**Replaceable cutting insert for finish turning of steel**

**Who needs it and why**
- Machine shops that finish steel shafts and rings on CNC lathes. Long, stringy chips stop unattended machines, and tool cost is counted per cutting corner.

**Must fit**
- Existing holders with an ISO CNMG 12 pocket: two upright walls, a flat shim, and a clamping lever that enters the insert's bore.
- Inscribed circle 12.70 ±0.08 mm; working corner 80°; flanks square to the shim.
- Cutting corner to opposite seat 4.76 ±0.13 mm.
- Through bore 5.16 ±0.08 mm.
- Nose radius 0.8 ±0.1 mm.
- The pocket tilts the insert 6° downward both ways.

**Duty**
- Depth of cut 0.4 to 2 mm, feed 0.1 to 0.4 mm a turn, with short chips throughout.
- Speed 150 to 400 m/min, dry or under flood coolant.
- Heaviest cut: 2 mm deep at 0.4 mm a turn, in steel with a specific cutting force of 2,100 N/mm². The insert must not break.
- At least 12 minutes of cutting per corner at 250 m/min, to 0.3 mm of flank wear.

**Handling**
- Clamping must not damage corners that are still unused.
- The operator can see at a glance which corners have been used.
- There is room for a type code that does not wear off in the pocket.

**Volume and cost**
- 300,000 a year.
- Works cost of €0.60 or less per usable 80° corner.

**Open**
- Material, processes, suppliers and the form of the cutting faces.

The designer's answer:

**What the cut does to a 12.7 mm rhombus**

The pocket fixes the outline, thickness and bore. I am left with the material, the two faces and the way it is made.

The heaviest cut sets the load. The main force is 2 mm × 0.4 mm × 2,100 N/mm² = 1,680 N, pressing down on the edge. For feed and radial force I assume 0.43 and 0.24 of that, so 720 N and 400 N. The resultant is √(1,680² + 720² + 400²) = 1,870 N. It acts near the end of the nose radius, about the middle of the engaged edge.

Heat is the other load. I expect 800 to 1,000 °C on the rake face at these speeds. High-speed steel softens at around 600 °C, so it is out. Alumina ceramic stands the heat, but its bending strength is typically 500 to 800 MPa. I estimate a local tension of 570 MPa in the hollow behind the edge, which leaves ceramic almost no margin. Tungsten carbide with 6 to 8% cobalt has a rupture strength of about 2,000 MPa, so I take that and coat it against heat and wear.

**Four corners or two**

A chipbreaker on one face only would leave the whole underside as a seat, which is the stiffest support. But it gives two 80° corners, so the insert could cost only €1.20. With the same chipbreaker on both faces there are four corners and €2.40 to spend, while the pressing, sintering and coating steps stay the same. I choose both faces.

The price is that the lower face is now grooved under the load. The nearest line of the lower seat lies about 1.1 mm inside the loaded point, so the main force tips the insert with 1,680 N × 1.1 mm, about 1.8 N·m. The holder's clamping has to resist that.

The idle edges underneath must not touch the shim. I raise each seat 0.12 mm above the corners, which makes 4.88 mm over both seats and keeps 4.76 mm from a corner to the opposite seat. The edge dips by 0.2 mm toward mid-side, so the gap to the shim grows to 0.32 mm there. Every chip-forming feature ends at or below the seat plane.

**An edge that is sharp but not fragile**

A flat face would cut at minus 6° in this pocket, with high force and heat. I let the rake face fall at 18°, which leaves about 12° positive once the holder has tilted it. That makes a wedge of 72°, too thin to run right out to the flank. So a flat land 0.10 mm wide borders the edge, no wider than the smallest feed. A hone of 0.04 mm radius rounds the edge and leaves 0.06 mm of the land flat.

The edge stays level for 0.8 mm past the nose radius before it starts to dip. A 2 mm cut ends less than 0.5 mm further on, so the working edge is almost level.

**Breaking a thin chip and a thick one**

One plain groove can't serve the whole range. In a cut 0.4 mm deep the thin chip runs straight back over the nose, and the breaker wall only reaches the seat about 1.4 mm behind the tip. If I moved the wall close enough for that chip, it would choke the 2 mm cut. I stage the obstacles instead.

First comes a round pimple, 0.36 mm behind the tip. Its top is 0.035 mm below the edge and about 0.05 mm above the rake face around it, so it lifts a thin chip. Behind it a ridge runs down the diagonal from the seat. On each side, 0.8 mm past the nose radius, a rib comes down from the seat and ends in a low tooth on the rake face. These curl chips of middling depth. A small spur follows at 1.5 mm. For the deepest cuts there is the breaker wall itself, rising at 42°. It meets the seat 1.25 mm from the flank beside the 80° corner and 1.62 mm from it at mid-side.

The 100° corners carry the same features, though I don't count them in the cost.

**Pressing almost everything to size**

Milling or grinding these faces in carbide would take far too long for the cost aim. At 300,000 a year, hard press tools are soon paid for. I press powder between two punches in a die, with a core rod for the bore, then sinter it.

Pressing needs every detail open along the axis. The flanks and bore are straight, the sides of the ridge, ribs, teeth and spurs fall away at 45°, and their roots are blended with radii of 0.1 to 0.2 mm. The bore's mouth opens at 45° to 5.5 mm, but the chamfer stops at a flat ring 0.07 mm wide. Without that ring the punch would end in a 45° knife edge against the core rod. Both faces are alike, so the punches are too.

The part shrinks by about 17% in sintering, so the tools are 1.2 times full size. The pressed area is about 142 mm² × 1.44 = 205 mm², and at 200 MPa that takes 41 kN, an easy load for a small press.

Grinding the flanks would place the nose more exactly. But ±0.08 mm on 12.70 mm allows ±0.6%, which well-controlled powder can hold, so I leave the flanks and bore as sintered. The seats do get ground, because the insert must not rock on its shim. They carry 0.12 mm of stock a side, and since they stand proud of the edges, the wheel stays clear of the cutting edges and trims the tops of the ridges, ribs and breaker walls.

**Hone, coat and mark**

The edge is honed by wet blasting with fine alumina, each insert on its own pin so that edges can't knock together. At ±0.01 mm on the hone, at least 0.05 mm of the land survives. The rounded edge also holds a coating better than a sharp one.

The coating is 6 µm of TiCN against abrasion, 2 µm of alumina against heat, and 1 µm of titanium nitride on top. The nitride is dull gold, so a used corner shows. I plan on chemical vapour deposition, the usual process for alumina and for a coating 9 µm thick.

For the type code I sink two panels into each face, 4.6 mm from the axis on the long diagonal. Each has a floor of 2.1 × 1.6 mm, 0.1 mm below the seat, so a mark there never rubs on the shim.

There is nothing to assemble and nothing to buy in but powder and coating materials. The order is press, sinter, grind the seats, hone, wash, coat, inspect. At the lathe the shim goes in first, then the insert over the lever and against the walls, and then the screw is tightened.

The body's net area of 142 mm² × 4.88 mm, less about 40 mm³ of grooves, at 14.5 g/cm³ gives 9.5 g of carbide.

**Against the brief**

- **Pocket fit:** met at nominal size, with 12.70 mm inscribed circle, 80° corner, square flanks, 4.76 mm thickness, 5.16 mm bore and 0.8 mm nose radius. Whether as-sintered sizes stay in tolerance is to be tested on each powder batch.
- **Heaviest cut:** to be tested. I estimate peaks of 570 MPa behind the edge and 540 MPa at the seat, against about 2,000 MPa.
- **Short chips over the whole range:** to be tested by cutting.
- **Speed range, dry and flooded, and 12 minutes a corner:** to be tested. The top of the speed range is the doubtful end.
- **Unused corners protected:** to be tested. At nominal size the idle edges clear the shim by at least 0.12 mm. The grinding needs its own limit on that step, because the 0.13 mm allowed on thickness would use it up if it all came off one seat. The flanks also run straight up to the edges, so the pressure of the pocket walls has to be checked in the holder.
- **Used corners visible:** to be confirmed in the same cutting test.
- **Room for a code:** met, with two recessed panels a face. The lettering is still to be specified.
- **Volume:** suited to hard press tools; output is to be proved in production.
- **Cost per corner:** not costed. Four corners, pressed chipbreakers and unground flanks serve it, but powder, tools and every step from pressing to inspection have yet to be added up against €2.40 an insert.

One more open point and one trade-off remain. The tipping moment falls on the holder, and I haven't shown that its lever can hold the insert down. The clamping moment has to be worked out against the 1.8 N·m before release; if it falls short, the seats must reach further out under the corners. The trade-off is that an inscribed circle 0.08 mm off size moves the nose by 0.08 / sin 40° = 0.12 mm along the diagonal, so the operator must touch off again after changing inserts.

design.py (build123d, millimetres) builds the pieces and their assembly, and ends with product, the parts list, where each made piece names the folder of its shop programs. Its other words: order: each copy with the way it comes from, and how far; part_of: the larger machine; yearly: how many are made in a year; spec: the ratings, loads, sizes and flows of such a product.

FILE: design.py
"""CNMG 120408 turning insert: coated carbide, with a finishing chipbreaker on both faces."""
from math import cos, radians, sin, tan

from build123d import *


# Faces that fit a CNMG 12 pocket and its lever (ISO 1832, ISO 3364)
IC = 12.7
NOSE_ANGLE = 80
NOSE_R = 0.8
THICKNESS = 4.76  # from a cutting corner to the opposite seat
BORE = 5.16

# Seats; heights are from the middle plane
SEAT_RISE = 0.12  # over the corners, so that the idle edges clear the shim
SEAT_Z = (THICKNESS + SEAT_RISE) / 2
NOSE_Z = SEAT_Z - SEAT_RISE
MOUTH_D, MOUTH_DEPTH = 5.5, 0.1  # a chamfer that ends in a flat
PANEL_AT, PANEL_L, PANEL_W, PANEL_R = 4.6, 2.1, 1.6, 0.05  # sizes of the floor
PANEL_DEPTH, PANEL_DRAFT = 0.1, 55
DRAFT = 45  # of the chip formers and the bore's mouth

# Chip groove; insets are from the flank, depths from the cutting edge
LAND = 0.1  # as pressed; the hone leaves 0.06 of it flat
HONE_R = 0.04
RAKE = 18
EDGE_DIP = 0.2  # the edge falls away from each corner
VALLEY_IN = 0.48
SHELF_IN, SHELF_DEPTH = 0.6, 0.05
WALL_ANGLE = 42
SEAT_IN = (1.25, 1.35)  # at the 80 and at the 100 degree corner
SEAT_HOLLOW = 0.32
BLEND_R, POCKET_R = 0.12, 0.25  # along the shelf, and in the corner pockets
OVERRUN = 0.15  # of the cuts, past flank and seat; more than the grinding stock

# Chip formers: both ends of the crest (inset, height over the corner), and the width of its rounding
RIDGE = ((0.9, 0.02), (1.9, 0.24), 0.35)  # on the diagonal
RIB = ((-0.32, 0.07), (0.2, 0.17), 0.4)  # insets from the seat's rim
TOOTH = ((0.3, -0.04), (1.0, 0.01), 0.25)
SPUR = ((0.24, -0.05), (0.9, -0.12), 0.25)
RIB_AT, SPUR_AT = 0.8, 1.5  # along the edge, from the end of the nose radius
PIMPLE_IN, PIMPLE_DEPTH, PIMPLE_R = 0.36, 0.035, 0.25
RIDGE_ROOT_R, PIMPLE_ROOT_R, ROOT_R = 0.2, 0.15, 0.1  # the last on ribs, teeth and spurs
FOOT_Z = NOSE_Z - 0.35  # where the formers end inside the body

HALF = radians(NOSE_ANGLE / 2)
NORMAL = Vector(sin(HALF), cos(HALF))  # of the flank between the two NOSES
NOSES = (Vector((IC / 2 - NOSE_R) / sin(HALF), 0), Vector(0, (IC / 2 - NOSE_R) / cos(HALF)))
EDGE_L = (NOSES[1] - NOSES[0]).length  # the straight part of a side
SHELF_L = EDGE_L - 2 * RIB_AT
CUT_AT = NOSES[0] + NORMAL * (NOSE_R - LAND)  # on the land, in the middle of the edge that a cut 2 deep engages


def outline(inset=0):
    """The rhombus with its nose radii."""
    x, y = (IC / 2 - inset) / sin(HALF), (IC / 2 - inset) / cos(HALF)
    with BuildSketch() as rhombus:
        Polygon((x, 0), (0, y), (-x, 0), (0, -y), align=None)
        fillet(rhombus.vertices(), NOSE_R - inset)
    return rhombus.sketch


def quarter(low, high, inset=0):
    """The rhombus between the two NOSES, from one height to another."""
    with BuildPart() as prism:
        with BuildSketch(Plane.XY.offset(low)):
            add(outline(inset))
            Rectangle(IC, IC, align=Align.MIN, mode=Mode.INTERSECT)
        extrude(amount=high - low)
    return prism.part


def section_plane(nose, outward):
    """Upright through a nose's centre: x is the inset, y the height over the corner."""
    origin = nose + outward * NOSE_R + Vector(0, 0, NOSE_Z)
    return Plane(origin, x_dir=-outward, z_dir=Vector(0, 0, 1).cross(outward))


def across_edge(along, inset=0):
    """The section plane at a distance along the straight edge, from the 80 degree nose."""
    return section_plane(NOSES[0] - NORMAL * inset, NORMAL).offset(along)


def groove_section(along, shelf=False):
    """Land, rake face and breaker wall, with or without the shelf between them."""
    f = (along - RIB_AT) / SHELF_L
    edge = -EDGE_DIP * max(1 - (2 * f - 1) ** 4, 0) ** 2  # level at the corners and at mid-side
    rim = SEAT_IN[0] * (1 - f) + SEAT_IN[1] * f + SEAT_HOLLOW * 4 * f * (1 - f)
    rake, wall = tan(radians(RAKE)), tan(radians(WALL_ANGLE))
    step, top = edge - SHELF_DEPTH, SEAT_RISE + 2 * OVERRUN
    foot, head = (rim + (z - SEAT_RISE) / wall for z in (step, top))
    valley = VALLEY_IN if shelf else (LAND * rake + rim * wall - SEAT_RISE) / (rake + wall)
    floor = [(valley, edge - (valley - LAND) * rake)]
    if shelf:
        floor += [(SHELF_IN, step), (foot, step)]
    with BuildSketch(across_edge(along)) as section:
        Polygon((-OVERRUN, edge), (LAND, edge), *floor, (head, top), (-OVERRUN, top), align=None)
        fillet(section.vertices().sort_by(Axis.Y)[:len(floor)], BLEND_R if shelf else POCKET_R)
    return section.sketch


def chip_groove(sections=17):
    """Along one side with its shelf, and past the ribs as a pocket round each nose."""
    with BuildPart() as groove:
        loft([groove_section(RIB_AT + SHELF_L * i / (sections - 1), shelf=True) for i in range(sections)])
        for nose, end, turn in zip(NOSES, (0, EDGE_L), (-1, 1)):
            loft([groove_section(abs(end - along)) for along in (0, RIB_AT / 2, RIB_AT)])
            pocket = split(groove_section(end), Plane(nose, z_dir=NORMAL), mode=Mode.PRIVATE)
            revolve(pocket.faces(), Axis(nose, (0, 0, turn)), 90)
    return groove.part


def chip_former(plane, start, end, width):
    """A rib with a sloping, rounded crest, drafted sides and a round nose."""
    a, b = plane.from_local_coords(start), plane.from_local_coords(end)
    across = Plane(a, x_dir=plane.z_dir, z_dir=a - b)
    crown = width / 4 / tan(radians(DRAFT))
    with BuildPart() as former:
        with BuildSketch(across) as section:
            with BuildLine():
                crest = Bezier((-width / 2, -crown), (0, crown), (width / 2, -crown))
                Polyline(crest @ 0, crest @ 0 - crest % 0, crest @ 1 + crest % 1, crest @ 1)  # tangent sides
            make_face()
        extrude(amount=-(b - a).length)
        revolve(split(section.sketch, plane, mode=Mode.PRIVATE).faces(), Axis(a, across.y_dir), -180)
        add(quarter(FOOT_Z, THICKNESS, LAND), mode=Mode.INTERSECT)
    return former.part


def toothed_rib(along, rim):
    """A rib that runs down from the seat and ends in a tooth on the rake face."""
    with BuildPart() as rib:
        add(chip_former(across_edge(along, rim), *RIB))
        add(chip_former(across_edge(along), *TOOTH))
        fillet(rib.edges(Select.NEW), BLEND_R)
    return rib.part


def make_insert(stock=0, honed=True):
    """The insert about its middle; with stock on the seats and no hone, it is the sintered blank."""
    with BuildPart() as insert:
        add(quarter(0, SEAT_Z + OVERRUN))
        add(chip_groove(), mode=Mode.SUBTRACT)

        # At each nose a ridge, and beside it a toothed rib and a spur, all blended at the root
        for nose, rim, end in zip(NOSES, SEAT_IN, (0, EDGE_L)):
            for former, root in ((chip_former(section_plane(nose, nose.normalized()), *RIDGE), RIDGE_ROOT_R),
                                 (toothed_rib(abs(end - RIB_AT), rim), ROOT_R),
                                 (chip_former(across_edge(abs(end - SPUR_AT)), *SPUR), ROOT_R)):
                add(former)
                fillet(insert.edges(Select.NEW), root)

        # The hone runs along the whole cutting edge
        if honed:
            mid_side = across_edge(EDGE_L / 2).from_local_coords((0, -EDGE_DIP))
            fillet(insert.edges().sort_by_distance(mid_side)[0], HONE_R)

        # One quarter, flush with the seat, makes the whole face
        split(bisect_by=Plane.XY.offset(SEAT_Z + stock), keep=Keep.BOTTOM)
        mirror(about=Plane.XZ)
        mirror(about=Plane.YZ)

        # A pimple ahead of each ridge, blended into the rake face and the ridge's root
        for turn, nose in zip((0, 90), NOSES):
            with Locations((0, 0, NOSE_Z - PIMPLE_DEPTH - PIMPLE_R)):
                with PolarLocations(nose.length + NOSE_R - PIMPLE_IN, 2, turn):
                    Sphere(PIMPLE_R, rotation=(0, 90, 0))
            fillet(insert.edges(Select.NEW), PIMPLE_ROOT_R)

        # Sunk panels for the chipbreaker's and the nose's code, and the bore with its mouth
        with BuildSketch(Plane.XY.offset(SEAT_Z - PANEL_DEPTH)):
            with PolarLocations(PANEL_AT, 2):
                RectangleRounded(PANEL_L, PANEL_W, PANEL_R)
        extrude(amount=PANEL_DEPTH + OVERRUN, taper=-PANEL_DRAFT, mode=Mode.SUBTRACT)
        with BuildSketch(Plane.XY.offset(SEAT_Z - MOUTH_DEPTH)):
            Circle(MOUTH_D / 2 - MOUTH_DEPTH)
        extrude(amount=MOUTH_DEPTH + OVERRUN, taper=-DRAFT, mode=Mode.SUBTRACT)
        Hole(BORE / 2)

        mirror(about=Plane.XY)  # the underside has the same chipbreaker
    return insert.part


if __name__ == "__main__":
    assembly = Compound(children=[
        Location((0, 0, SEAT_Z)) * make_insert(),  # Insert-1
    ])

product = {
    "name": "CNMG 120408 turning insert",
    "yearly": 300000,
    "part_of": "lathe tool holder with a CNMG 12 pocket",
    # The body is carbide bound with 6 to 8% cobalt; TiCN and alumina lie under the TiN
    "pieces": {"Insert": {"folder": "insert", "material": "tungsten carbide", "finish": "#a89a68 titanium nitride"}},
    "order": [{"put": ["Insert-1"]}],
    "spec": {
        "mates": [["Insert-1", "CNMG 12"]],
        "size": [2 * (NOSES[0].X + NOSE_R), 2 * (NOSES[1].Y + NOSE_R), 2 * SEAT_Z],
        "grams": 9.5,
        # The heaviest cut in steel, 2 deep at 0.4 a turn: main force 1680, feed force 720, radial force 400
        "loads": [{"on": "Insert-1", "newtons": 1870, "way": [-0.41, -0.16, -0.9], "at": [CUT_AT.X, CUT_AT.Y, THICKNESS]}],
    },
}
